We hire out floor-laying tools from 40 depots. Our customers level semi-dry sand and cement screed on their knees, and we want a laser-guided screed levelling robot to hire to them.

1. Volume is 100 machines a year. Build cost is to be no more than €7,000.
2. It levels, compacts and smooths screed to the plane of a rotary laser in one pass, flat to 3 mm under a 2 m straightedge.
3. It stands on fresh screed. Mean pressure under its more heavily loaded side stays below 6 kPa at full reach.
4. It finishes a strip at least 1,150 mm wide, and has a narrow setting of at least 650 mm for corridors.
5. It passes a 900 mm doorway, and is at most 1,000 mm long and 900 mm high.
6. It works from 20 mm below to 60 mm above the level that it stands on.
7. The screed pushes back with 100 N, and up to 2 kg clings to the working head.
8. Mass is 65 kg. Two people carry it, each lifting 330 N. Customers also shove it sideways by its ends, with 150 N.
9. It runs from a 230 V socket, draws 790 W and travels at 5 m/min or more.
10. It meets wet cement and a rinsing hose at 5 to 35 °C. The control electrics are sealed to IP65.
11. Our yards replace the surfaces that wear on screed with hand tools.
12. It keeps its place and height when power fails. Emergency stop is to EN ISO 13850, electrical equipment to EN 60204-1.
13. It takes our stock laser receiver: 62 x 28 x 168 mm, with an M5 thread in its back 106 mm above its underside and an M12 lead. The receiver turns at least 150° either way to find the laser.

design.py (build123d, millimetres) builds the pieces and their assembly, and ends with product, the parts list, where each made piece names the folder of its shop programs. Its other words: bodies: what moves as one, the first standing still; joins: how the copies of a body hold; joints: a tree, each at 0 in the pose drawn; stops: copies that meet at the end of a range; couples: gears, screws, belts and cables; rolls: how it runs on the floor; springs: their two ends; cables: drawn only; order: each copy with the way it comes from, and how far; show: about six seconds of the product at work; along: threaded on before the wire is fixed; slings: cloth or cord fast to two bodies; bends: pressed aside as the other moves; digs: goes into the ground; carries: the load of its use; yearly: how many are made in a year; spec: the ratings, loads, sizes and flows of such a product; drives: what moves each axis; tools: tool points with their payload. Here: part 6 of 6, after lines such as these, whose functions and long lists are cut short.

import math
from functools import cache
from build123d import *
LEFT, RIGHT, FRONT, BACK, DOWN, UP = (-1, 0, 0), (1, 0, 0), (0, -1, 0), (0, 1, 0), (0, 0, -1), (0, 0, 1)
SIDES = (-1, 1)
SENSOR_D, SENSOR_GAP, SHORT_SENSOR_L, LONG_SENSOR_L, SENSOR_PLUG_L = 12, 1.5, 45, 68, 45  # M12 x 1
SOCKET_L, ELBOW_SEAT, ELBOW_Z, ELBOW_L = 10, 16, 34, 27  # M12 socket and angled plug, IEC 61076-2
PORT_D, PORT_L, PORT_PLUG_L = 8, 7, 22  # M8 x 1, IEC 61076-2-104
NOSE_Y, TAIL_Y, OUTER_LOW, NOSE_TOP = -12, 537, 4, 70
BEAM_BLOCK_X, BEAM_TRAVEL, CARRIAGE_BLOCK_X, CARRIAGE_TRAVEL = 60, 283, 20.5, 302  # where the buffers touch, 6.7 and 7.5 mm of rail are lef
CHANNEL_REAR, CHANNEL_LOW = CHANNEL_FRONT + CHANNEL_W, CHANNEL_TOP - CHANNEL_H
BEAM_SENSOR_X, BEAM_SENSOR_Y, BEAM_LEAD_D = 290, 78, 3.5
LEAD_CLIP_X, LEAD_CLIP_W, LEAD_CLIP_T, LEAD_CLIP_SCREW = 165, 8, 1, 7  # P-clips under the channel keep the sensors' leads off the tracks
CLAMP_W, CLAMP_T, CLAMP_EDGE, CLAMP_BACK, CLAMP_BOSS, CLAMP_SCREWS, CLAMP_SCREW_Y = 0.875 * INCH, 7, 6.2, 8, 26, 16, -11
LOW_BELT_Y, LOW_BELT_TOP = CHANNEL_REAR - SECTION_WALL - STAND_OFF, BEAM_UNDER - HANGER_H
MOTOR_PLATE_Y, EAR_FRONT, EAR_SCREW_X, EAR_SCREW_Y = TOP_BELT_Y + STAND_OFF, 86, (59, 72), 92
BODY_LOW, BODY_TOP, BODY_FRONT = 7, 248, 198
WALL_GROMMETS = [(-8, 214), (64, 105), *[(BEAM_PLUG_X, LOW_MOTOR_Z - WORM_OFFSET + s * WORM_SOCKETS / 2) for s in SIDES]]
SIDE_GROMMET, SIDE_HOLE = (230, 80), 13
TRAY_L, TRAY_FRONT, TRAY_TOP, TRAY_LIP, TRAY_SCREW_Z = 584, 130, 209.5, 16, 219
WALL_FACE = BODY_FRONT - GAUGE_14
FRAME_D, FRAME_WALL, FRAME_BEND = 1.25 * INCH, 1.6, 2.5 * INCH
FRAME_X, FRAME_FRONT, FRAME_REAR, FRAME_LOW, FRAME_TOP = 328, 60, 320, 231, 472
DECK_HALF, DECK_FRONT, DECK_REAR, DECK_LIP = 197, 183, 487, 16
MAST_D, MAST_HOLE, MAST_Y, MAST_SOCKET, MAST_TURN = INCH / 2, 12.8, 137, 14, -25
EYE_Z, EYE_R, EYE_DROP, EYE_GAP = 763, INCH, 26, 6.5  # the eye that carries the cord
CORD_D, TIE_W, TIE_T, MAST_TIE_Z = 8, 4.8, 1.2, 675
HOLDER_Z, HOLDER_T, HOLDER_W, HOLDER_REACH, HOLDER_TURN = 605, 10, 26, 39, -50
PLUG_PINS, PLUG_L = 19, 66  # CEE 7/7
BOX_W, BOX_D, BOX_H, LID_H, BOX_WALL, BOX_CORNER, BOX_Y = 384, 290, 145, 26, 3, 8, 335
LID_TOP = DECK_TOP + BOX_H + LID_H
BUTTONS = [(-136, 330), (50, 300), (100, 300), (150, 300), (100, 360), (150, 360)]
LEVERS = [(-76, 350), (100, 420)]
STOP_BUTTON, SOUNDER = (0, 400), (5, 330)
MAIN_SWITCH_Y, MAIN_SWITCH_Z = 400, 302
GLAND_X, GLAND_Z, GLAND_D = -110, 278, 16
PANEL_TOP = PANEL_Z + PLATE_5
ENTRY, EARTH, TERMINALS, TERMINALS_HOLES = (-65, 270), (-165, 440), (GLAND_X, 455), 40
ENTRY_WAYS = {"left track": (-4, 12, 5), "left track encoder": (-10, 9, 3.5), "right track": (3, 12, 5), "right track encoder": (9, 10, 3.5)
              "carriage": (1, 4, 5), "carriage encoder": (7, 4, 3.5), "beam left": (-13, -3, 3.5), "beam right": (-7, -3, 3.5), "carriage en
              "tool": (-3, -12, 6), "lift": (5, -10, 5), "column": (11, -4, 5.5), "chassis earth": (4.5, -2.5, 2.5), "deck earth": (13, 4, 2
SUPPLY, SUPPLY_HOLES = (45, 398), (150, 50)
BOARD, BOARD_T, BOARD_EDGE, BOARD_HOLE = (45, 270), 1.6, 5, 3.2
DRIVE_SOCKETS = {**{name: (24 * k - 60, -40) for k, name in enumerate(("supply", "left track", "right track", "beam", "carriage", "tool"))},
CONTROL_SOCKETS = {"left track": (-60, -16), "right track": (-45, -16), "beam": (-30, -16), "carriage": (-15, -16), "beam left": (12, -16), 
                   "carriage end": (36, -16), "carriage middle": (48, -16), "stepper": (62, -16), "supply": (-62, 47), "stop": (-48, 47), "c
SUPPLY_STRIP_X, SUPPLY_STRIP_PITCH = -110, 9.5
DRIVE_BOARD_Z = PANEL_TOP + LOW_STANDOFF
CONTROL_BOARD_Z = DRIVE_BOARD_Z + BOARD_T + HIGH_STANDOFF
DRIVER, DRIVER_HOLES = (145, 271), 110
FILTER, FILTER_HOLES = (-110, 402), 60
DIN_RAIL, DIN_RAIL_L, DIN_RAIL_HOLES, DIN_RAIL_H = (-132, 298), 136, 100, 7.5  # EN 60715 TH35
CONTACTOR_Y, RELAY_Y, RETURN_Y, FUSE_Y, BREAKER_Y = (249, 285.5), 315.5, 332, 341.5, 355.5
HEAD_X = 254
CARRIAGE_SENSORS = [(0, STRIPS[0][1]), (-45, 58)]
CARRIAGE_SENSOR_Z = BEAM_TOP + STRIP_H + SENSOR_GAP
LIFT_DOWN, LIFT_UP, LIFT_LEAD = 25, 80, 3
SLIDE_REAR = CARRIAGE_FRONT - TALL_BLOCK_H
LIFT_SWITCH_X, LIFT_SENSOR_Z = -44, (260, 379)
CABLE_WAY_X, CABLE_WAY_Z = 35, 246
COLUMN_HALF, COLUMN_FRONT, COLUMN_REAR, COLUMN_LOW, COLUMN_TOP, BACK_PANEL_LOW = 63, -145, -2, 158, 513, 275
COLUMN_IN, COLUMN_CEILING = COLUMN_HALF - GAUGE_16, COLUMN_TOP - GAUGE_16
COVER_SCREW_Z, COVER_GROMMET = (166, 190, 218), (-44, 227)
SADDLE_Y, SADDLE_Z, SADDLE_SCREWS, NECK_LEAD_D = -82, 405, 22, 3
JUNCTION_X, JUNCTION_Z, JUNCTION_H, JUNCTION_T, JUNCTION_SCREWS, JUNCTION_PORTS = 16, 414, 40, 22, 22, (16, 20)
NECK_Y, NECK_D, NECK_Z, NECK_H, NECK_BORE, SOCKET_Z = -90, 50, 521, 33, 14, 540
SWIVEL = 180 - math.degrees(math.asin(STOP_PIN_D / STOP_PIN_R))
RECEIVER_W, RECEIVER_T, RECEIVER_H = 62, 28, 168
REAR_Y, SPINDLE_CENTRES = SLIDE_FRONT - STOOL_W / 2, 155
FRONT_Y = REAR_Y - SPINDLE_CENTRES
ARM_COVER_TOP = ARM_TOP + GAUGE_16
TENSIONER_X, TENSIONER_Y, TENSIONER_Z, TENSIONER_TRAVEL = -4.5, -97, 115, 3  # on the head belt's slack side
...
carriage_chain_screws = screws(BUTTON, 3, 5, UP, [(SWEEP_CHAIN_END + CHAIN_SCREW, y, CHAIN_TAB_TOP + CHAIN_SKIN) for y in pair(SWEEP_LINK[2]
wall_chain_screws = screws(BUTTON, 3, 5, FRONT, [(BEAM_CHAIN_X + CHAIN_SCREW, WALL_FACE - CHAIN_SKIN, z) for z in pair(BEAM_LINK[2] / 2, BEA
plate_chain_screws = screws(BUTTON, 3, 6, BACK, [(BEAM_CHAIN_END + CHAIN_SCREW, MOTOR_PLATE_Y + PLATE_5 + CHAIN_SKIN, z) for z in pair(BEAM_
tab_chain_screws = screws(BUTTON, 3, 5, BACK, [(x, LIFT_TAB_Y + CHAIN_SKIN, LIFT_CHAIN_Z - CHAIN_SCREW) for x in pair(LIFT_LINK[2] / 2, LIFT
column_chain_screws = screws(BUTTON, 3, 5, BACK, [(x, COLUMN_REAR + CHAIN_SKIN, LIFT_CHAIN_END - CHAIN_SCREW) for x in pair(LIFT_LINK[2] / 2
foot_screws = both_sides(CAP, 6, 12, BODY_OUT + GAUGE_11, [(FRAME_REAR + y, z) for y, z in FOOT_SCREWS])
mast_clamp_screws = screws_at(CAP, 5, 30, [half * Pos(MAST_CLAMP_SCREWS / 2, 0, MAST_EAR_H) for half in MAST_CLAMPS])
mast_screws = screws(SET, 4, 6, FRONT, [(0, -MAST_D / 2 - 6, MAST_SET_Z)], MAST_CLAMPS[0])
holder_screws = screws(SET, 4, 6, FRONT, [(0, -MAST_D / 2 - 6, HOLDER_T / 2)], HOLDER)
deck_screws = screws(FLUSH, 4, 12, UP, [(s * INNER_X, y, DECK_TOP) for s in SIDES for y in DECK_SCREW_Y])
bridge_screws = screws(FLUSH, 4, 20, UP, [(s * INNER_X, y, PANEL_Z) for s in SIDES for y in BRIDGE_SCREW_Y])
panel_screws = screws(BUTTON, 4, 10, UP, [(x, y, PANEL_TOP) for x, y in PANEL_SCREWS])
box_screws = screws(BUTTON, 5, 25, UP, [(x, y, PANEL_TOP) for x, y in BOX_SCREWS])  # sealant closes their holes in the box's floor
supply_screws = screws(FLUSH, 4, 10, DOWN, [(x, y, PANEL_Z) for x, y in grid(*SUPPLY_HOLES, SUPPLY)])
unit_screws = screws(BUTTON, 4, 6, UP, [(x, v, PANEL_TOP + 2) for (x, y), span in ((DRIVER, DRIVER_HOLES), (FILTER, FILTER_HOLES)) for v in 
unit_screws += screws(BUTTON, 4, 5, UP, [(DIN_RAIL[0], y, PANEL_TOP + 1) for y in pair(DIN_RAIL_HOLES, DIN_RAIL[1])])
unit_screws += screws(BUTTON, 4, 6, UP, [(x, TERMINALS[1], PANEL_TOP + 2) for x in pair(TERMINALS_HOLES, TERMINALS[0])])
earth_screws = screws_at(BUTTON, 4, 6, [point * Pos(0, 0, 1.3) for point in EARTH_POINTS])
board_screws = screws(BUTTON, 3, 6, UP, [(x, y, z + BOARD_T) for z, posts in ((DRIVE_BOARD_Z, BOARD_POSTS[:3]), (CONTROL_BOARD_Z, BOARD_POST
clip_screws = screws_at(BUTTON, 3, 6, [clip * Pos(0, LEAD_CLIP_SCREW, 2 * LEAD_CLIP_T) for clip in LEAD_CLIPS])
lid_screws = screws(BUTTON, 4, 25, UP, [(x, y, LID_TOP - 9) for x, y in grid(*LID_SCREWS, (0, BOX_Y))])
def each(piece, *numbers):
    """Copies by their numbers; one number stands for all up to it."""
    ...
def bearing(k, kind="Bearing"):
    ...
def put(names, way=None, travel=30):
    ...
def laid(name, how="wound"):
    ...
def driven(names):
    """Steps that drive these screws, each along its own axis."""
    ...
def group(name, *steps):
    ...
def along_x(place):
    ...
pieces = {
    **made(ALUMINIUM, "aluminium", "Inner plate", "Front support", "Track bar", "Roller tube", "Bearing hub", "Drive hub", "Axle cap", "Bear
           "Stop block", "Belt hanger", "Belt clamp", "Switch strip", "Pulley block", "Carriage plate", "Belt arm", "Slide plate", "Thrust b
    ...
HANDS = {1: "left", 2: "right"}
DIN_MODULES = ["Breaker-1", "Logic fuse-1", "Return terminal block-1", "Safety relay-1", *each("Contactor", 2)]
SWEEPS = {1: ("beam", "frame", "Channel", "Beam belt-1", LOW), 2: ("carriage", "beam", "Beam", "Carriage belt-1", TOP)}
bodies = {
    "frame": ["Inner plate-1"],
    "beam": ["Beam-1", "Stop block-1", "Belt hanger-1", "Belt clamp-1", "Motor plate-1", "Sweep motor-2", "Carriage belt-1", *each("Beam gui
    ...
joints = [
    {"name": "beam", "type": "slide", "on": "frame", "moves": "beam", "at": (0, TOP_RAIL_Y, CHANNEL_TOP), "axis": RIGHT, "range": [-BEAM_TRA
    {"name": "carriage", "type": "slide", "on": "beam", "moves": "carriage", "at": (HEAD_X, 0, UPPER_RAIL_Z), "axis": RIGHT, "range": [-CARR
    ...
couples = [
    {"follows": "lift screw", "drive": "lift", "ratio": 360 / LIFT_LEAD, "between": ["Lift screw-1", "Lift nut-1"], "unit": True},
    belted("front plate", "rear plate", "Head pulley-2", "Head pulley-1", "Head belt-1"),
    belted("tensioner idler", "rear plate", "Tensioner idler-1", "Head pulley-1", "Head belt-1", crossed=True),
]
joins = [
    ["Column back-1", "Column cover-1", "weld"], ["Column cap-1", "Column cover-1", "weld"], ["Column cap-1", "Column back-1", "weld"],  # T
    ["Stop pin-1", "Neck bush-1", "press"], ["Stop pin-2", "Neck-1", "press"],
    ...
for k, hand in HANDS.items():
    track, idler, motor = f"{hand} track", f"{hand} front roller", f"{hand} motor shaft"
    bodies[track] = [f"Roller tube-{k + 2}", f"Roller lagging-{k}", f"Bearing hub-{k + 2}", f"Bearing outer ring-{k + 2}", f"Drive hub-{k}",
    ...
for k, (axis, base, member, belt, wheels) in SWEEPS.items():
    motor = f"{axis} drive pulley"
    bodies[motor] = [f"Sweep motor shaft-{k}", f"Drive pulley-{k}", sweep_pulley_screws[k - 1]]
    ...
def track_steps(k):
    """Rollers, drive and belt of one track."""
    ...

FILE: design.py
def spindle_group(k, spindle):
    """The spindle is pressed in against the spacer, and the upper bearing by both its rings at once: no force passes the balls."""
    return group(f"cartridge {k}", put(f"Cartridge-{k}"), put(bearing(5 + 2 * k), DOWN), put(f"Shaft seal-{k}", DOWN), put(f"Bearing spacer-{k}", UP), put(spindle, DOWN, 100),
                 put(bearing(6 + 2 * k), UP, 65), put(f"Key-{k + 4}", along_x(SPINDLES[k - 1])))


order = [
    put("Front support-1"), put("Inner plate-1", LEFT), put("Inner plate-2", RIGHT), *driven(support_screws),
    put("Toothed washer-2", RIGHT), put("Earth terminal-2", RIGHT), *driven(earth_screws[1:2]),
    put(each("Track bar", 1, 2, 3), LEFT), put(each("Track bar", 4, 5, 6), RIGHT), *driven(bar_screws), put(each("Sole", 2), DOWN), *driven(sole_screws),
    group("front axle", put("Front axle-1"), put(each("Tension screw", 2), FRONT, 60), put(each("Lock nut", 2), BACK)), put("@front axle", FRONT, 70),
    group("beam drive", put("Bulkhead-1"), put(["Sweep motor-1", "Sweep motor shaft-1"], BACK, 40), *driven(beam_motor_screws), put("Drive pulley-1", FRONT), *driven(sweep_pulley_screws[:1]),
          put(["Angled motor plug-1", "Angled sensor plug-1"], RIGHT, 12)),
    put("@beam drive", UP, 100), put(each("Stop nut", 4), BACK), *driven(bulkhead_screws),
    *track_steps(1), *track_steps(2),
    group("channel", put("Channel-1"), put(each("Limit sensor", 2), UP, 50), put(each("Sensor nut", 2), UP, 40), put(each("Lead clip", 2), DOWN), *driven(clip_screws)),
    put("@channel", UP, 40), *driven(channel_screws),
    *[put([f"Channel pulley stud-{k}", f"Channel end pulley-{k}"], FRONT, 14) for k in (1, 2)], put(each("Lock nut", 3, 4), BACK), *[put([f"Back idler stud-{k}", f"Back idler-{k}"], FRONT, 8) for k in (1, 2)],
    laid("Beam belt-1", "threaded"), put("Belt clamp-1", DOWN, 4), put("Belt hanger-1", UP),
    put("Rail bar-1", UP), *driven(rail_bar_screws), put("Beam rail-1", FRONT), put("Beam rail-2", UP), *driven(fixed_rail_screws),
    put(each("Beam guide block", 1, 3), LEFT, 360), put(each("Beam guide block", 2, 4), RIGHT, 360), put(each("End stop", 2), FRONT), *driven(end_stop_screws[:4]),
    group("front wall", put("Front wall-1"), put(each("Clinch nut", 2), BACK), put("Beam drag chain-1", FRONT), *driven(wall_chain_screws)), put("@front wall", UP, 250), *driven(wall_screws),
    group("carriage drive", put("Motor plate-1"), put(["Sweep motor-2", "Sweep motor shaft-2"], BACK, 40), *driven(carriage_motor_screws), put("Drive pulley-2", FRONT, 40), *driven(sweep_pulley_screws[1:]),
          *[put([f"Back idler stud-{k}", f"Back idler-{k}"], FRONT) for k in (3, 4)]),
    group("beam", put("Beam-1"), put("Stop block-1", BACK), *driven(stop_screws), put("Buffer-1", LEFT), put("Buffer-2", RIGHT), put(each("Carriage rail", 2), FRONT), *driven(beam_rail_screws), put(each("Switch strip", 3), UP), *driven(strip_screws),
          put(each("Pulley block", 2), UP), *driven(block_screws), *[put([f"Beam pulley stud-{k}", f"Beam end pulley-{k}"], BACK, 35) for k in (1, 2)], put(each("Lock nut", 5, 6), FRONT),
          put("@carriage drive", BACK, 40), *driven(ear_screws), laid("Carriage belt-1")),
    put("@beam", UP, 170), *driven(beam_screws), *driven(hanger_screws), *driven(plate_chain_screws), put(["Motor plug-3", "Sensor plug-5"], RIGHT),
    put(each("Wall grommet", 4), BACK), put("Side grommet-1", LEFT), put("Side grommet-2", RIGHT),
    group("tray", put("Tray-1"), put(each("Clinch nut", 3, 4), DOWN)), put("@tray", UP, 45), *driven(tray_screws),
    put(each("Carriage guide block", 1, 2), RIGHT, 150), put(each("Carriage guide block", 3, 4), RIGHT, 110), put("Grip-1", LEFT), put("Grip-2", RIGHT), *driven(grip_screws),
    put("Belt clamp-2", DOWN, 4), put("Belt backing-1", UP),
    group("carriage", put("Carriage plate-1"), put("Belt arm-1", BACK), *driven(belt_arm_screws), put("Buffer-3", LEFT), put("Buffer-4", RIGHT), put("Sensor plate-1", UP), *driven(sensor_plate_screws),
          put(each("Carriage sensor", 2), UP, 45), put(each("Sensor nut", 5, 6), UP, 40), put("Sensor nut-7", DOWN, 45), put(each("Sensor plug", 2), UP)),
    put("@carriage", UP, 100), *driven(carriage_screws), *driven(top_clamp_screws),
    put("Lift rail-1", FRONT), *driven(lift_rail_screws), put("Lift guide block-1", UP, 220), put("Lift guide block-2", UP, 160),
    group("lift screw", put("Thrust block-1"), put(bearing(2, "Lift bearing"), DOWN), put(bearing(1, "Lift bearing"), DOWN), put("Bearing retainer-1", DOWN), *driven(retainer_screws),
          put(["Lift screw-1", "Lift nut-1"], DOWN, 50), put("Bearing nut-1", UP), put("Lift coupling-1", UP), *driven(lift_coupling_screws[:1])),
    group("lift", put("Slide plate-1"), put("End stop-3", BACK), *driven(end_stop_screws[4:]), put("Junction box-1", FRONT), *driven(junction_screws),
          put(each("Limit sensor", 3, 4), FRONT), put(each("Sensor nut", 3, 4), FRONT, 45), put("@lift screw", BACK), *driven(thrust_screws),
          put("Motor shelf-1", UP), *driven(shelf_screws), put(["Lift motor-1", "Lift motor shaft-1"], UP), *driven(stepper_screws), *driven(lift_coupling_screws[1:])),
    put("@lift", FRONT, 50), *driven(slide_screws), *driven(nut_screws),
    group("tool motor", put(["Tool motor-1", "Tool motor shaft-1"]), put("Tool coupling-1", DOWN), *driven(tool_coupling_screws[1:])),
    group("tool drive", put("Motor stool-1"), put("@tool motor", UP, 60), *driven(tool_motor_screws), put("Short standoff-10", LEFT), put("Short standoff-11", RIGHT)),
    spindle_group(1, "Rear spindle-1"), spindle_group(2, "Front spindle-1"),
    group("tensioner", put("Tensioner slider-1"), put(["Tensioner stud-1", "Tensioner idler-1"], UP), put("Tensioner spring-1", LEFT)),
    group("arm", put("Head arm-1"), put(each("Arm insert", 8), DOWN), put(each("Arm sleeve", 4), UP, 40),
          put("@cartridge 1", DOWN, 80), put("@cartridge 2", DOWN, 50), *driven(cartridge_screws), put(each("Head pulley", 2), UP, 60), laid("Head belt-1"), put("@tensioner", UP, 35),
          put(each("Spindle circlip", 2), UP, 45), put("Arm cover-1", UP, 40), *driven(arm_cover_screws), put(["Head switch-1", "Switch whisker-1", "Switch gland-1"], UP), *driven(switch_screws)),
    put("@tool drive", FRONT), *driven(stool_screws), put("@arm", DOWN, 40), put(each("Arm washer", 4), DOWN), *driven(arm_screws), put(tool_coupling_screws[:1], along_x(TOOL_SHAFT), 60),
    put("Rear drum-1", DOWN, 45), put("Drum pin-1", along_x(REAR_SPINDLE * Rot(0, 0, 180)), 95), put("Front drum-1", DOWN, 60), put("Drum pin-2", along_x(FRONT_SPINDLE), 95),
    put("Front shell-1", DOWN, 80), *driven(shell_screws),
    group("neck", put("Neck-1"), put("Neck ring-1", DOWN), put("Receiver socket-1", RIGHT), put("Receiver bracket-1", UP), *driven(bracket_screws)),
    group("column back", put("Column back-1"), put(each("Clinch nut", 5, 6), FRONT)),
    group("cover", put("Column cover-1"), put("@column back", RIGHT, 130), put("Column cap-1", UP), put("Neck bush-1", DOWN), *driven(bush_screws), put("@neck", UP, 40), put("Neck circlip-1", DOWN),
          put("Stop pin-2", FRONT, 10), put("Stop pin-1", DOWN), put("Lead saddle-1", RIGHT), *driven(saddle_screws), put("Column grommet-1", FRONT)),
    put("Motor plug-4", UP), put("Angled motor plug-2", RIGHT), put(each("Junction plug", 4), FRONT), put("@cover", UP, 360), *driven(cover_screws),
    put(["Laser receiver-1", "Receiver panel-1", "Receiver window-1", "Receiver lens-1", *each("Receiver vial", 2), *each("Receiver key", 3)], FRONT), put("Receiver knob-1", BACK), put("Receiver plug-1", RIGHT),
    put("Lift drag chain-1", RIGHT), *driven(tab_chain_screws), *driven(column_chain_screws), put("Sweep drag chain-1", UP), *driven(tray_chain_screws), *driven(carriage_chain_screws),
    group("carrying frame", put("Carrying frame-1"), put("Frame foot-1", RIGHT, 80), put("Frame foot-2", LEFT, 80)), put("@carrying frame", UP, 60), *driven(foot_screws),
    put("Toothed washer-4", LEFT), put("Earth terminal-4", LEFT), *driven(earth_screws[3:]),
    group("deck", put("Deck-1"), put("Toothed washer-3", DOWN), put("Earth terminal-3", DOWN), *driven(earth_screws[2:3])),
    put("@deck", UP), *driven(deck_screws), put("Heat bridge-1", UP), *driven(bridge_screws), put("Control box-1", UP), put(["Entry grommet-1", "Bridge gasket-1"], UP),
    group("electrics", put("Electronics plate-1"), put(["Power supply-1", "Supply terminal block-1"], UP), put(["Stepper driver-1", "Mains filter-1", "DIN rail-1", "Mains terminal block-1", "Toothed washer-1"], UP),
          put("Earth terminal-1", UP), *driven(supply_screws), *driven(unit_screws + earth_screws[:1]),
          put(DIN_MODULES, UP), put(each("Short standoff", 9), UP), put("Drive board-1", UP), put(each("Long standoff", 6), UP), put("Control board-1", UP), *driven(board_screws)),
    put("@electrics", UP, 150), *driven(box_screws + panel_screws), put(each("Stop nut", 5, 6, 7, 8), DOWN),
    put("Belly plate-1", DOWN), *driven(belly_screws), put("Rear cover-1", BACK), *driven(rear_screws),
    put(["Main switch-1", "Main switch knob-1"], LEFT), put("Main switch contacts-1", RIGHT, 12), put("Mains gland-1", BACK), put("Gland nut-1", FRONT, 8),
    group("lid", put("Control box lid-1"), *[put([f"Push button-{k}", f"Button cap-{k}", f"Button boot-{k}"], UP) for k in range(1, 7)], put(["Stop button-1", "Stop button head-1"], UP),
          put([*each("Lever switch", 2), "Sounder-1"], UP), put([*each("Contact block", 9), "Sounder nut-1"], DOWN)),
    put("@lid", UP), *driven(lid_screws),
    group("mast", put("Cord mast-1"), put("Plug holder-1", DOWN, 130), *driven(holder_screws)),
    put("Mast clamp-1", UP), put("Mast clamp-2", DOWN, 20), *driven(mast_clamp_screws), put("@mast", UP), *driven(mast_screws), put("Mains plug-1", UP, 25),
    *[laid(tie, "tied") for tie in ["Mast tie-1", *each("Frame tie", 3)]],
]


# ---------------------------------------------------------------- cables

BLACK, PALE, BROWN, BLUE, EARTH_CORE, PLUS, VIOLET = "black rubber", "light grey plastic", "brown plastic", "blue plastic", "#8fb526 plastic", "red plastic", "#55446e plastic"


def lead(d, finish, *legs):
    """A cable along legs (body, point, point, ...). A point is a corner (x, y, z), which is rounded, or a place whose x axis the cable follows."""
    stations = [(body, p.position, p.x_axis.direction) if isinstance(p, Location) else (body, Vector(p), None) for body, *points in legs for p in points]
    spans = [b[1] - a[1] for a, b in zip(stations, stations[1:])]
    wanted = [0, *[0 if way else 3.5 * d * math.tan(math.radians(u.get_angle(v)) / 2) for (_, _, way), u, v in zip(stations[1:], spans, spans[1:])], 0]
    room = [min(1, (span.length - 0.5) / (a + b + 0.01)) for span, a, b in zip(spans, wanted, wanted[1:])]
    through = []
    for k, (body, point, way) in enumerate(stations):
        before, after = spans[max(k - 1, 0)].normalized(), spans[min(k, len(spans) - 1)].normalized()
        if wanted[k] > 0.5:
            back = wanted[k] * min(room[k - 1], room[k])
            through += [(body, point - before * back, before), (body, point + after * back, after)]
        else:
            through.append((body, point, way or after))
    return {"d": d, "finish": finish, "through": [[body, [round(v, 2) for v in point], [round(v, 3) for v in way]] for body, point, way in through]}


def in_chain(chain, link, headings, lane):
    """A place at the middle of each link, this far from the chain's centre plane."""
    return [chain * Location(chain_reach(link, headings[:k]), (0, 0, heading)) * Pos(link[0] / 2, 0, lane) for k, heading in enumerate(headings)]


def on_head(*points):
    return [(x + HEAD_X, y, z) for x, y, z in points]


def drive_socket(name, dx=0):
    return BOARD[0] + DRIVE_SOCKETS[name][0] + dx, BOARD[1] + DRIVE_SOCKETS[name][1], DRIVE_BOARD_Z + BOARD_T


def control_socket(name, dx=0):
    return BOARD[0] + CONTROL_SOCKETS[name][0] + dx, BOARD[1] + CONTROL_SOCKETS[name][1], CONTROL_BOARD_Z + BOARD_T


def supply_terminal(k):
    """L, N and earth are 4, 3 and 2; 0 V is 1 to -1, and +24 V is -2 to -4."""
    return SUPPLY[0] + SUPPLY_STRIP_X, SUPPLY[1] + SUPPLY_STRIP_PITCH * k, PANEL_TOP + 14


def module_terminal(side, y):
    return DIN_RAIL[0] + 32 * side, y, PANEL_TOP + DIN_RAIL_H + 39


def driver_terminal(dy):
    return DRIVER[0], DRIVER[1] + dy, PANEL_TOP + 76


def arch(start, z, end):
    """From one terminal up to the height z, across, and down to the other."""
    return [start, (*start[:2], z), (*end[:2], z), end]


def down_entry(start, z, entry, low):
    """From a socket over to its place in the entry grommet, and down into the chassis."""
    return arch(start, z, (ENTRY[0] + ENTRY_WAYS[entry][0], ENTRY[1] + ENTRY_WAYS[entry][1], low))


def to_wall(k, dx, dz):
    x, z = WALL_GROMMETS[k]
    return x + dx, BODY_FRONT + 28, z + dz


def into(plug, length, run):
    """The straight run into the tail of a plug that lies along its z axis."""
    return [(plug * Pos(0, 0, length + u)).position for u in (run, 0)]


def into_elbow(plug, run):
    return [(plug * Pos(0, ELBOW_L + u, ELBOW_Z)).position for u in (run, 0)]


def in_tie(tie, bar_d):
    return tie * at(((bar_d + CORD_D) / 2, 0, 0), RIGHT, UP)


def through_sweep_chain(start, z, entry, grommet, lane):
    """The legs from the control box to the sweep chain's moving end. On the tray the cables lie flat, side by side."""
    (x, y, level), turn, low = to_wall(0, *grommet), SWEEP_CHAIN_X + 18 + 0.8 * lane, TRAY_TOP + 4.7
    links = in_chain(SWEEP_CHAIN, SWEEP_LINK, SWEEP_HEADINGS, lane)
    return (("frame", *down_entry(start, z, entry, level - 8), (x, y - 8, level), (x, WALL_FACE - 5, level), (turn, SWEEP_CHAIN_Y + 22, low), (turn, SWEEP_CHAIN_Y - lane, low), *links[1:10:4], *links[11:38:2], links[43]),
            ("carriage", *links[45::2]))


def to_column(start, z, entry, grommet, lane, *inside):
    """The legs from the control box through both chains and the slide plate's notch."""
    x, links = LIFT_CHAIN_X - lane, in_chain(LIFT_CHAIN, LIFT_LINK, LIFT_HEADINGS, -lane)
    turn, y, low = SWEEP_CHAIN_END - HEAD_X + 45 - lane, LIFT_TAB_Y + LIFT_LINK[1] / 2 + 1.5, LIFT_CHAIN_Z - 32 - lane
    return (*through_sweep_chain(start, z, entry, grommet, lane - 5),
            ("carriage", *on_head((turn, SWEEP_CHAIN_Y - lane + 5, CHAIN_TAB_TOP + SWEEP_LINK[1] / 2), (turn, y, low), (x, y, low)), *links[0:7:3], *links[8:11:2]),
            ("column", *links[12:21:2], *on_head((x, COLUMN_REAR + LIFT_LINK[1] / 2 + 2, CABLE_WAY_Z + 1)), *inside))


def to_carriage_motor(start, z, entry, lane, plug):
    """The legs from the control box through the beam's chain to a plug of the motor that rides on the beam."""
    (x, y, level), links, tail = to_wall(1, 0, -lane), in_chain(BEAM_CHAIN, BEAM_LINK, BEAM_HEADINGS, lane), into(plug, SENSOR_PLUG_L, 22 - lane)
    return (("frame", *down_entry(start, z, entry, level), (x, y, level), (x, WALL_FACE - 30, level), (BEAM_CHAIN_X + 24, WALL_FACE - 7, level), *links[0:16:3]),
            ("beam", links[-1], (tail[0].X, MOTOR_PLATE_Y + 18, level), *tail))


def to_track_motor(start, z, entry, plug):
    return "frame", *down_entry(start, z, entry, plug.position.Z + 25), *into(plug, SENSOR_PLUG_L, 20)


def to_beam_motor(start, z, entry, plug):
    return "frame", *down_entry(start, z, entry, plug.position.Z), *into_elbow(plug, 46)

def to_beam_sensor(start, z, entry, side):
    (y, level), tail = SIDE_GROMMET, LOW_BELT_TOP - CLAMP_T - SENSOR_GAP - SHORT_SENSOR_L
    clipped = CHANNEL_LOW - LEAD_CLIP_T - BEAM_LEAD_D / 2
    return ("frame", *down_entry(start, z, entry, level), (side * 98, y, level), (side * 144, y, level), *[(side * x, BEAM_SENSOR_Y, clipped) for x in (144, LEAD_CLIP_X + LEAD_CLIP_W)],
            *[(side * x, BEAM_SENSOR_Y, level - 2) for x in (BEAM_SENSOR_X - 20, BEAM_SENSOR_X)], (side * BEAM_SENSOR_X, BEAM_SENSOR_Y, tail))


SWITCH_REAR, CORD_END, TERMINALS_TOP = BOX_WALL + 42 - BOX_W / 2, TERMINALS[1] + 8, PANEL_TOP + 22
SADDLE_X, NOTCH_Z, EARTH_BAR = NECK_LEAD_D / 2 - COLUMN_IN, CABLE_WAY_Z + 1, (GLAND_X - 10, TERMINALS[1], TERMINALS_TOP)
LID_TERMINAL_Z, LIFT_SENSOR_TAIL = LID_TOP - BOX_WALL - 42, SLIDE_REAR + 0.5 - SHORT_SENSOR_L
EYE_FLOOR = EYE_Z - EYE_DROP - EYE_R + (MAST_D + CORD_D) / 2 + 1

# Rails
#   230 V, 3.5 A    (7.2 A at 110 V) plug, 3 x 1.5 mm2 cord, gland, terminal block, two-pole main switch, 10 A breaker with 30 mA residual-current trip,
#                   filter, power supply. Earth has a lead and a screw of its own on the electronics plate, the chassis, the deck and the carrying frame.
#   24 V, 31 A      750 W power supply. Each pole leaves by two screws and 2 x 4 mm2, and goes on as 6 mm2; all are 90 C wire.
#   24 V logic      2 A fuse terminal: safety relay, both contactors' coils, and the control board with sensors, receiver and sounder.
#   24 V drives     through two 40 A contactors in series to the drive board, whose capacitors charge through 10 ohm. The rated currents add up to 28 A.
#   5 V, 0.5 A      step-down converter on the control board: encoders, the stepper driver's inputs, and the 3.3 V regulator (0.3 A) for processor and radio.
# Loads and inputs
#   track motors    2 x 3.5 A, 6 A limit    drive board J2, J3, 8 A fuses, 2 x 0.75 mm2       their encoders: control board J3, J4, 4 cores, through a 5 V buffer
#   beam motor      4.1 A, 4.9 A limit      drive board J4, 8 A fuse, 2 x 1 mm2               its encoder: control board J5
#   carriage motor  4.1 A, 4.9 A limit      drive board J5, 8 A fuse, 2 x 1 mm2, beam chain   its encoder: control board J6, beam chain
#   tool motor      10 A, 12 A limit        drive board J6, 15 A fuse, 2 x 1.5 mm2, sweep and lift chains
#   lift stepper    2.8 A a phase           stepper driver (drive board J7, 5 A fuse), 4 x 0.5 mm2, sweep and lift chains; step, direction and enable from control board J11
#   beam sensors    control board J7, J8;   carriage sensors: J9, J10, sweep chain;   3 cores each
#   lift sensors, head switch and receiver  junction box on the slide plate, then 8 cores through both chains to control board J13
#   buttons, levers and sounder             lid harness, control board J14
#   stop button     two closed contacts to the safety relay, which drops both contactors and reports to control board J12; the left green button resets it,
#                   but only through both contactors' mirror contacts. J12 is a JST PH, so the JST XH plug of the logic supply (J1) doesn't fit it
# Each limit is measured by a shunt in the motor's own lead, at 0.1 V an ampere. The sweep slows as the tool's current nears its limit, so that the plates don't stall in a heap.
# The inductive switches are reference marks ahead of the stops; encoders and steps count on from them.
# There are no brakes: the tracks' worms and the lead screw hold, and the sweep axes are level.
# There is no fan: the box sheds 1.2 W/K; deck, side plates and rear cover, by the heat bridge, 2.5 W/K. The 50 W lost at the mean draw give 14 K, the 90 W at full load 24 K.
cables = [
    # mains cord: from the parked plug through the mast's eye, and along mast and carrying frame to the gland
    lead(CORD_D, BLACK, ("frame", *[(HOLDER * Pos(0, HOLDER_REACH, z)).position for z in (HOLDER_T + PLUG_L, EYE_FLOOR - HOLDER_Z)], (MAST * Pos(-22, EYE_R, EYE_FLOOR)).position, in_tie(MAST_TIE, MAST_D),
                         *[(MAST * Pos(-19, 0, z)).position for z in (625, 570)], (280, 168, 528), in_tie(FRAME_TIES[0], FRAME_D), (FRAME_X, 292, FRAME_TOP + 21), (FRAME_X, FRAME_REAR + 21, FRAME_TOP - 28),
                         in_tie(FRAME_TIES[1], FRAME_D), (FRAME_X, FRAME_REAR + 21, FRAME_LOW + 37), (FRAME_X - 37, FRAME_REAR + 21, FRAME_LOW), in_tie(FRAME_TIES[2], FRAME_D),
                         (DECK_HALF + 22, FRAME_REAR + 21, FRAME_LOW), (DECK_HALF + 22, TAIL_Y - 3, GLAND_Z), (GLAND_X, TAIL_Y - 3, GLAND_Z), (GLAND_X, CORD_END, GLAND_Z))),
    # earth: electronics plate, power supply, chassis, deck and carrying frame
    lead(2.5, EARTH_CORE, ("frame", *arch(EARTH_BAR, 298, (EARTH[0] + 28, EARTH[1], PANEL_TOP + 2)), (EARTH[0] + 17, EARTH[1], PANEL_TOP + 2))),
    lead(2.5, EARTH_CORE, ("frame", *arch(EARTH_BAR, 326, supply_terminal(2)))),
    *[lead(2.5, EARTH_CORE, ("frame", *down_entry(EARTH_BAR, z, entry, low), *between, *[(point * Pos(u, 0, 2.5)).position for u in (45, 17)])) for point, z, entry, low, between in (
        (EARTH_POINTS[1], 361, "chassis earth", 215, []), (EARTH_POINTS[2], 364, "deck earth", 230, []),
        (EARTH_POINTS[3], 367, "frame earth", 90, [(x, SIDE_GROMMET[0], SIDE_GROMMET[1] + 2.5) for x in (-98, -140)]))],
    *[lead(2.5, finish, ("frame", *points)) for finish, s in ((BROWN, 1), (BLUE, -1)) for points in (
        [(GLAND_X + 5 + 5 * s, TERMINALS[1], TERMINALS_TOP), (GLAND_X + 5 + 5 * s, TERMINALS[1], MAIN_SWITCH_Z + 13), (GLAND_X + 5 + 5 * s, MAIN_SWITCH_Y - 10.5 * s, MAIN_SWITCH_Z + 13), (SWITCH_REAR, MAIN_SWITCH_Y - 10.5 * s, MAIN_SWITCH_Z + 13)],
        [(SWITCH_REAR, MAIN_SWITCH_Y - 10.5 * s, MAIN_SWITCH_Z - 13), (SWITCH_REAR + 12, MAIN_SWITCH_Y - 10.5 * s, MAIN_SWITCH_Z - 13), (SWITCH_REAR + 12, 390 - 10.5 * s, 342 - 2 * s),
         *arch(module_terminal(-1, BREAKER_Y + 4.5 * s), 342 - 2 * s, module_terminal(-1, BREAKER_Y + 4.5 * s))[2:]],
        arch(module_terminal(1, BREAKER_Y + 4.5 * s), 328 - 2 * s, (FILTER[0] + 8 * s, FILTER[1] - 19, PANEL_TOP + 30)),
        [(FILTER[0] + 8 * s, FILTER[1] + 24, 284), *arch((FILTER[0] + 8 * s, FILTER[1] + 36 + 2 * s, 284), 300 - 2 * s, supply_terminal(3.5 + s / 2))])],
    # 24 V to the drives, through both contactors, and back by the return terminal
    *[lead(4, PLUS, ("frame", *arch(supply_terminal(k), z, module_terminal(1, CONTACTOR_Y[1] + 9 + dy)))) for k, z, dy in ((-4, 340, 2), (-3, 345, -2))],
    lead(5, PLUS, ("frame", *arch(module_terminal(-1, CONTACTOR_Y[1] + 9), 332, module_terminal(-1, CONTACTOR_Y[0] + 9)))),
    lead(5, PLUS, ("frame", *arch(module_terminal(1, CONTACTOR_Y[0] + 9), 332, drive_socket("supply", -4)))),
    *[lead(4, BLACK, ("frame", *arch(supply_terminal(k), z, module_terminal(1, RETURN_Y + dy)))) for k, z, dy in ((-1, 330, 2.2), (0, 335, -2.2))],
    lead(5, BLACK, ("frame", *arch(module_terminal(-1, RETURN_Y - 2.2), 342, drive_socket("supply", 4)))),
    lead(4, BLACK, ("frame", *arch(drive_socket("stepper"), 356, driver_terminal(-40)))),
    # logic supply, behind its fuse
    lead(3.5, PLUS, ("frame", *arch(supply_terminal(-2), 325, module_terminal(1, FUSE_Y)))),
    *[lead(2.5, finish, ("frame", *arch(start, z, end))) for finish, start, z, dx, dy in ((PLUS, module_terminal(-1, FUSE_Y), 348, -1.25, 9), (BLACK, supply_terminal(1), 351, 1.25, 5.6))
      for end in (control_socket("supply", dx), module_terminal(1, RELAY_Y + dy))],
    # stop circuit: coil and mirror contact of each contactor, report, stop button and reset
    *[lead(3.5, VIOLET, ("frame", *arch(module_terminal(-1, RELAY_Y + dy), z, module_terminal(-1, y - 9)))) for y, dy, z in zip(CONTACTOR_Y, (0, -5.6), (344, 339))],
    lead(3, VIOLET, ("frame", *arch(module_terminal(1, RELAY_Y - 5.6), 334, control_socket("stop")))),
    lead(4, "yellow plastic", ("frame", *arch((STOP_BUTTON[0] - 7.5, STOP_BUTTON[1] - 13, LID_TERMINAL_Z), 353, module_terminal(-1, RELAY_Y + 5.6)))),
    lead(3, VIOLET, ("frame", *arch((BUTTONS[0][0] + 7.5, BUTTONS[0][1] + 13, LID_TERMINAL_Z), 357, module_terminal(1, RELAY_Y)))),
    # lid harness, stepper signals and the ribbon between the boards
    *[lead(2.5, VIOLET, ("frame", *arch((x - 7.5, y - 13, LID_TERMINAL_Z), 352, control_socket("lid", 4 * k - 16)))) for k, (x, y) in enumerate(sorted(BUTTONS + LEVERS))],
    lead(2.5, VIOLET, ("frame", *arch((*SOUNDER, LID_TOP - 14), 348, control_socket("lid", 16)))),
    lead(3.5, PALE, ("frame", *arch(control_socket("stepper"), 356, driver_terminal(30)))),
    lead(1, PALE, ("frame", *arch(control_socket("ribbon"), 328, (BOARD[0] - 85, BOARD[1] + 15, 294)), (*control_socket("ribbon")[:2], 294), (*control_socket("ribbon")[:2], DRIVE_BOARD_Z + BOARD_T))),
    # motors, encoders and sensors of chassis and beam
    lead(5, BLACK, to_track_motor(drive_socket("left track"), 312, "left track", MOTOR_PLUGS[0])),
    lead(3.5, PALE, to_track_motor(control_socket("left track"), 333, "left track encoder", ENCODER_PLUGS[0])),
    lead(5, BLACK, to_track_motor(drive_socket("right track"), 319, "right track", MOTOR_PLUGS[1])),
    lead(3.5, PALE, to_track_motor(control_socket("right track"), 337, "right track encoder", ENCODER_PLUGS[1])),
    lead(5, BLACK, to_beam_motor(drive_socket("beam"), 330, "beam", BEAM_PLUGS[0])),
    lead(3.5, PALE, to_beam_motor(control_socket("beam"), 341, "beam encoder", BEAM_PLUGS[1])),
    lead(5, BLACK, *to_carriage_motor(drive_socket("carriage"), 350, "carriage", 3, MOTOR_PLUGS[2])),
    lead(3.5, PALE, *to_carriage_motor(control_socket("carriage"), 345, "carriage encoder", -3, ENCODER_PLUGS[2])),
    lead(BEAM_LEAD_D, BLACK, to_beam_sensor(control_socket("beam left"), 355, "beam left", -1)),
    lead(BEAM_LEAD_D, BLACK, to_beam_sensor(control_socket("beam right"), 359, "beam right", 1)),
    # the carriage's two sensors
    *[lead(3.5, BLACK, *through_sweep_chain(control_socket(name), z, name, grommet, lane),
           ("carriage", *[(SWEEP_CHAIN_END + 14, SWEEP_CHAIN_Y - lane, CHAIN_TAB_TOP + rise) for rise in (SWEEP_LINK[1] / 2, 40)],
            *on_head((x + 10, y + 40, 385), (x, y, 372), (x, y, CARRIAGE_SENSOR_Z + LONG_SENSOR_L + SENSOR_PLUG_L))))
      for (x, y), name, z, grommet, lane in zip(CARRIAGE_SENSORS, ("carriage end", "carriage middle"), (363, 367), ((5.5, -2), (5, 3)), (13, 9))],
    # tool motor, lift motor and the column's signals
    lead(6, BLACK, *to_column(drive_socket("tool"), 358, "tool", (0.5, 4.5), 7, *on_head((40, REAR_Y, NOTCH_Z), (40, REAR_Y, 456)), *into(TOOL_PLUG, SENSOR_PLUG_L, 20))),
    lead(5, BLACK, *to_column(driver_terminal(-15), 370, "lift", (0, -3), 0, *on_head((47, -94, NOTCH_Z), (47, -94, 465)), *into_elbow(LIFT_PLUG, 24))),
    lead(5.5, PALE, *to_column(control_socket("column"), 346, "column", (-4.8, 0.5), -7, *on_head((54, -110, NOTCH_Z), (54, -110, 454)),
                               *[(JUNCTION * Pos(0, JUNCTION_H / 2 + u, JUNCTION_T - 5)).position for u in (20, 0)])),
    *[lead(3.5, BLACK, ("column", *on_head((LIFT_SWITCH_X, LIFT_SENSOR_TAIL, z), (LIFT_SWITCH_X, y, z), (LIFT_SWITCH_X + 10, y, top)), *into(port, PORT_PLUG_L, run)))
      for z, y, top, port, run in zip(LIFT_SENSOR_Z, (-122, -112), (434, 420), PORTS[::-2], (20, 13))],
    # head switch: to lift the cover, this lead is undone under the switch's lid
    lead(6, PALE, ("column", *on_head((0, REAR_Y + SWITCH_Y + SWITCH_L - 5, ARM_COVER_TOP + SWITCH_H / 2), (0, -183, ARM_COVER_TOP + SWITCH_H / 2), (COVER_GROMMET[0], -168, 168), (COVER_GROMMET[0], -167, COVER_GROMMET[1]),
                                      (COVER_GROMMET[0], -124, COVER_GROMMET[1]), (24, -128, 250)), *into(PORTS[2], PORT_PLUG_L, 22))),
    # receiver: its own lead to the neck's socket; from there down the neck, under the saddle, and in a loop that lets the cover rise until the junction box is free
    lead(5.5, PALE, ("receiver", *on_head((RECEIVER_W / 2, NECK_Y, 639), (52, NECK_Y, 638), (69, NECK_Y, 622), (69, NECK_Y, 600)), *into_elbow(SOCKET, 11))),
    lead(NECK_LEAD_D, PALE, ("receiver", *on_head((NECK_D / 2 - 10, NECK_Y, SOCKET_Z), (0, NECK_Y, SOCKET_Z))),
         ("column", *on_head((0, NECK_Y, 468), (SADDLE_X, SADDLE_Y, 468), (SADDLE_X, SADDLE_Y, 360), (-54, -134, 270), (8, -134, 270)), *into(PORTS[0], PORT_PLUG_L, 28))),
]

product = {
    "name": "Laser-guided screed levelling robot",
    "yearly": 100,
    "pieces": pieces,
    "bodies": bodies,
    "joins": joins,
    "joints": joints,
    "stops": [
        *[{"joint": "beam", "at": s * BEAM_TRAVEL, "between": [f"Buffer-{k}", f"End stop-{k}"]} for k, s in zip(HANDS, SIDES)],
        *[{"joint": "carriage", "at": s * CARRIAGE_TRAVEL - HEAD_X, "between": [f"Buffer-{k + 2}", f"Pulley block-{k}"]} for k, s in zip(HANDS, SIDES)],
        {"joint": "lift", "at": -LIFT_DOWN, "between": ["Bearing retainer-1", "Lift nut-1"]},
        {"joint": "lift", "at": LIFT_UP, "between": ["End stop-3", "Lift nut-1"]},
        *[{"joint": "tensioner", "at": s * TENSIONER_TRAVEL, "between": ["Tensioner slider-1", "Head arm-1"]} for s in SIDES],
        *[{"joint": "receiver", "at": s * SWIVEL, "between": ["Stop pin-2", "Stop pin-1"]} for s in SIDES],
    ],
    "couples": couples,
    "springs": [{"copy": "Tensioner spring-1", "from": ["column", TENSIONER_SPRING.position], "to": ["tensioner", (TENSIONER_SPRING * Pos(0, 0, SPRING_L)).position]}],
    "bends": [["Head belt-1", "Tensioner idler-1"]],
    "slings": [["Sweep drag chain-1", "frame", "carriage"], ["Lift drag chain-1", "carriage", "column"], ["Beam drag chain-1", "frame", "beam"]],
    "rolls": {"along": FRONT, "wheels": [wheel for k, hand in HANDS.items() for wheel in ([f"{hand} track", f"Roller lagging-{k}"], [f"{hand} front roller", f"Roller tube-{k}"])]},
    "digs": ["Rear drum-1", "Front drum-1", "Front shell-1"],
    "drives": [
        *[{"joint": f"{hand} track", "by": [f"Track motor-{k}", f"Track motor shaft-{k}"], "rated": 9.5, "peak": 15, "speed": 180} for k, hand in HANDS.items()],
        *[{"joint": sweep[0], "by": [f"Sweep motor-{k}", f"Sweep motor shaft-{k}"], "rated": 180, "peak": 215, "speed": 330} for k, sweep in SWEEPS.items()],  # the peak is that of the 4.9 A limit, and what nine belt teeth in mesh bear
        {"joint": "lift", "by": ["Lift motor-1", "Lift motor shaft-1"], "rated": 400, "peak": 750, "speed": 15},
        {"joint": "rear plate", "by": ["Tool motor-1", "Tool motor shaft-1"], "rated": 3.4, "peak": 4, "speed": 3000},  # the peak is that of the 12 A limit
    ],
    "tools": [{"on": "Head arm-1", "at": (HEAD_X, (REAR_Y + FRONT_Y) / 2, REAR_DRUM_LOW), "payload_kg": 2}],  # it carries no load but the screed that clings to its head
    "carries": [{"on": ["Rear drum-1", "Front shell-1"], "newtons": 100, "way": UP}],
    "cables": cables,
    "order": order,
    "show": [
        {"move": {"lift": 70, "receiver": 60}, "seconds": 0.8},
        {"move": {"lift": 0, "receiver": 0, "beam": 270, "carriage": 40, "rear plate": 720}, "seconds": 1.2},
        {"move": {"beam": -270, "carriage": -550, "rear plate": 2880}, "seconds": 2.2},
        {"move": {"roll": 100, "rear plate": 3600}, "seconds": 0.7},
        {"move": {"beam": 0, "carriage": 0, "rear plate": 5040}, "seconds": 1.6},
    ],
    "spec": {"grams": 65000, "volts": 230, "watts": 790,
             "loads": [{"on": "Carrying frame-1", "newtons": 330, "way": UP, "at": (-FRAME_X, MAST_Y, FRAME_TOP)}, {"on": "Grip-1", "newtons": 150, "way": RIGHT}]},  # one of two who carry it; a hand that pushes the beam
}
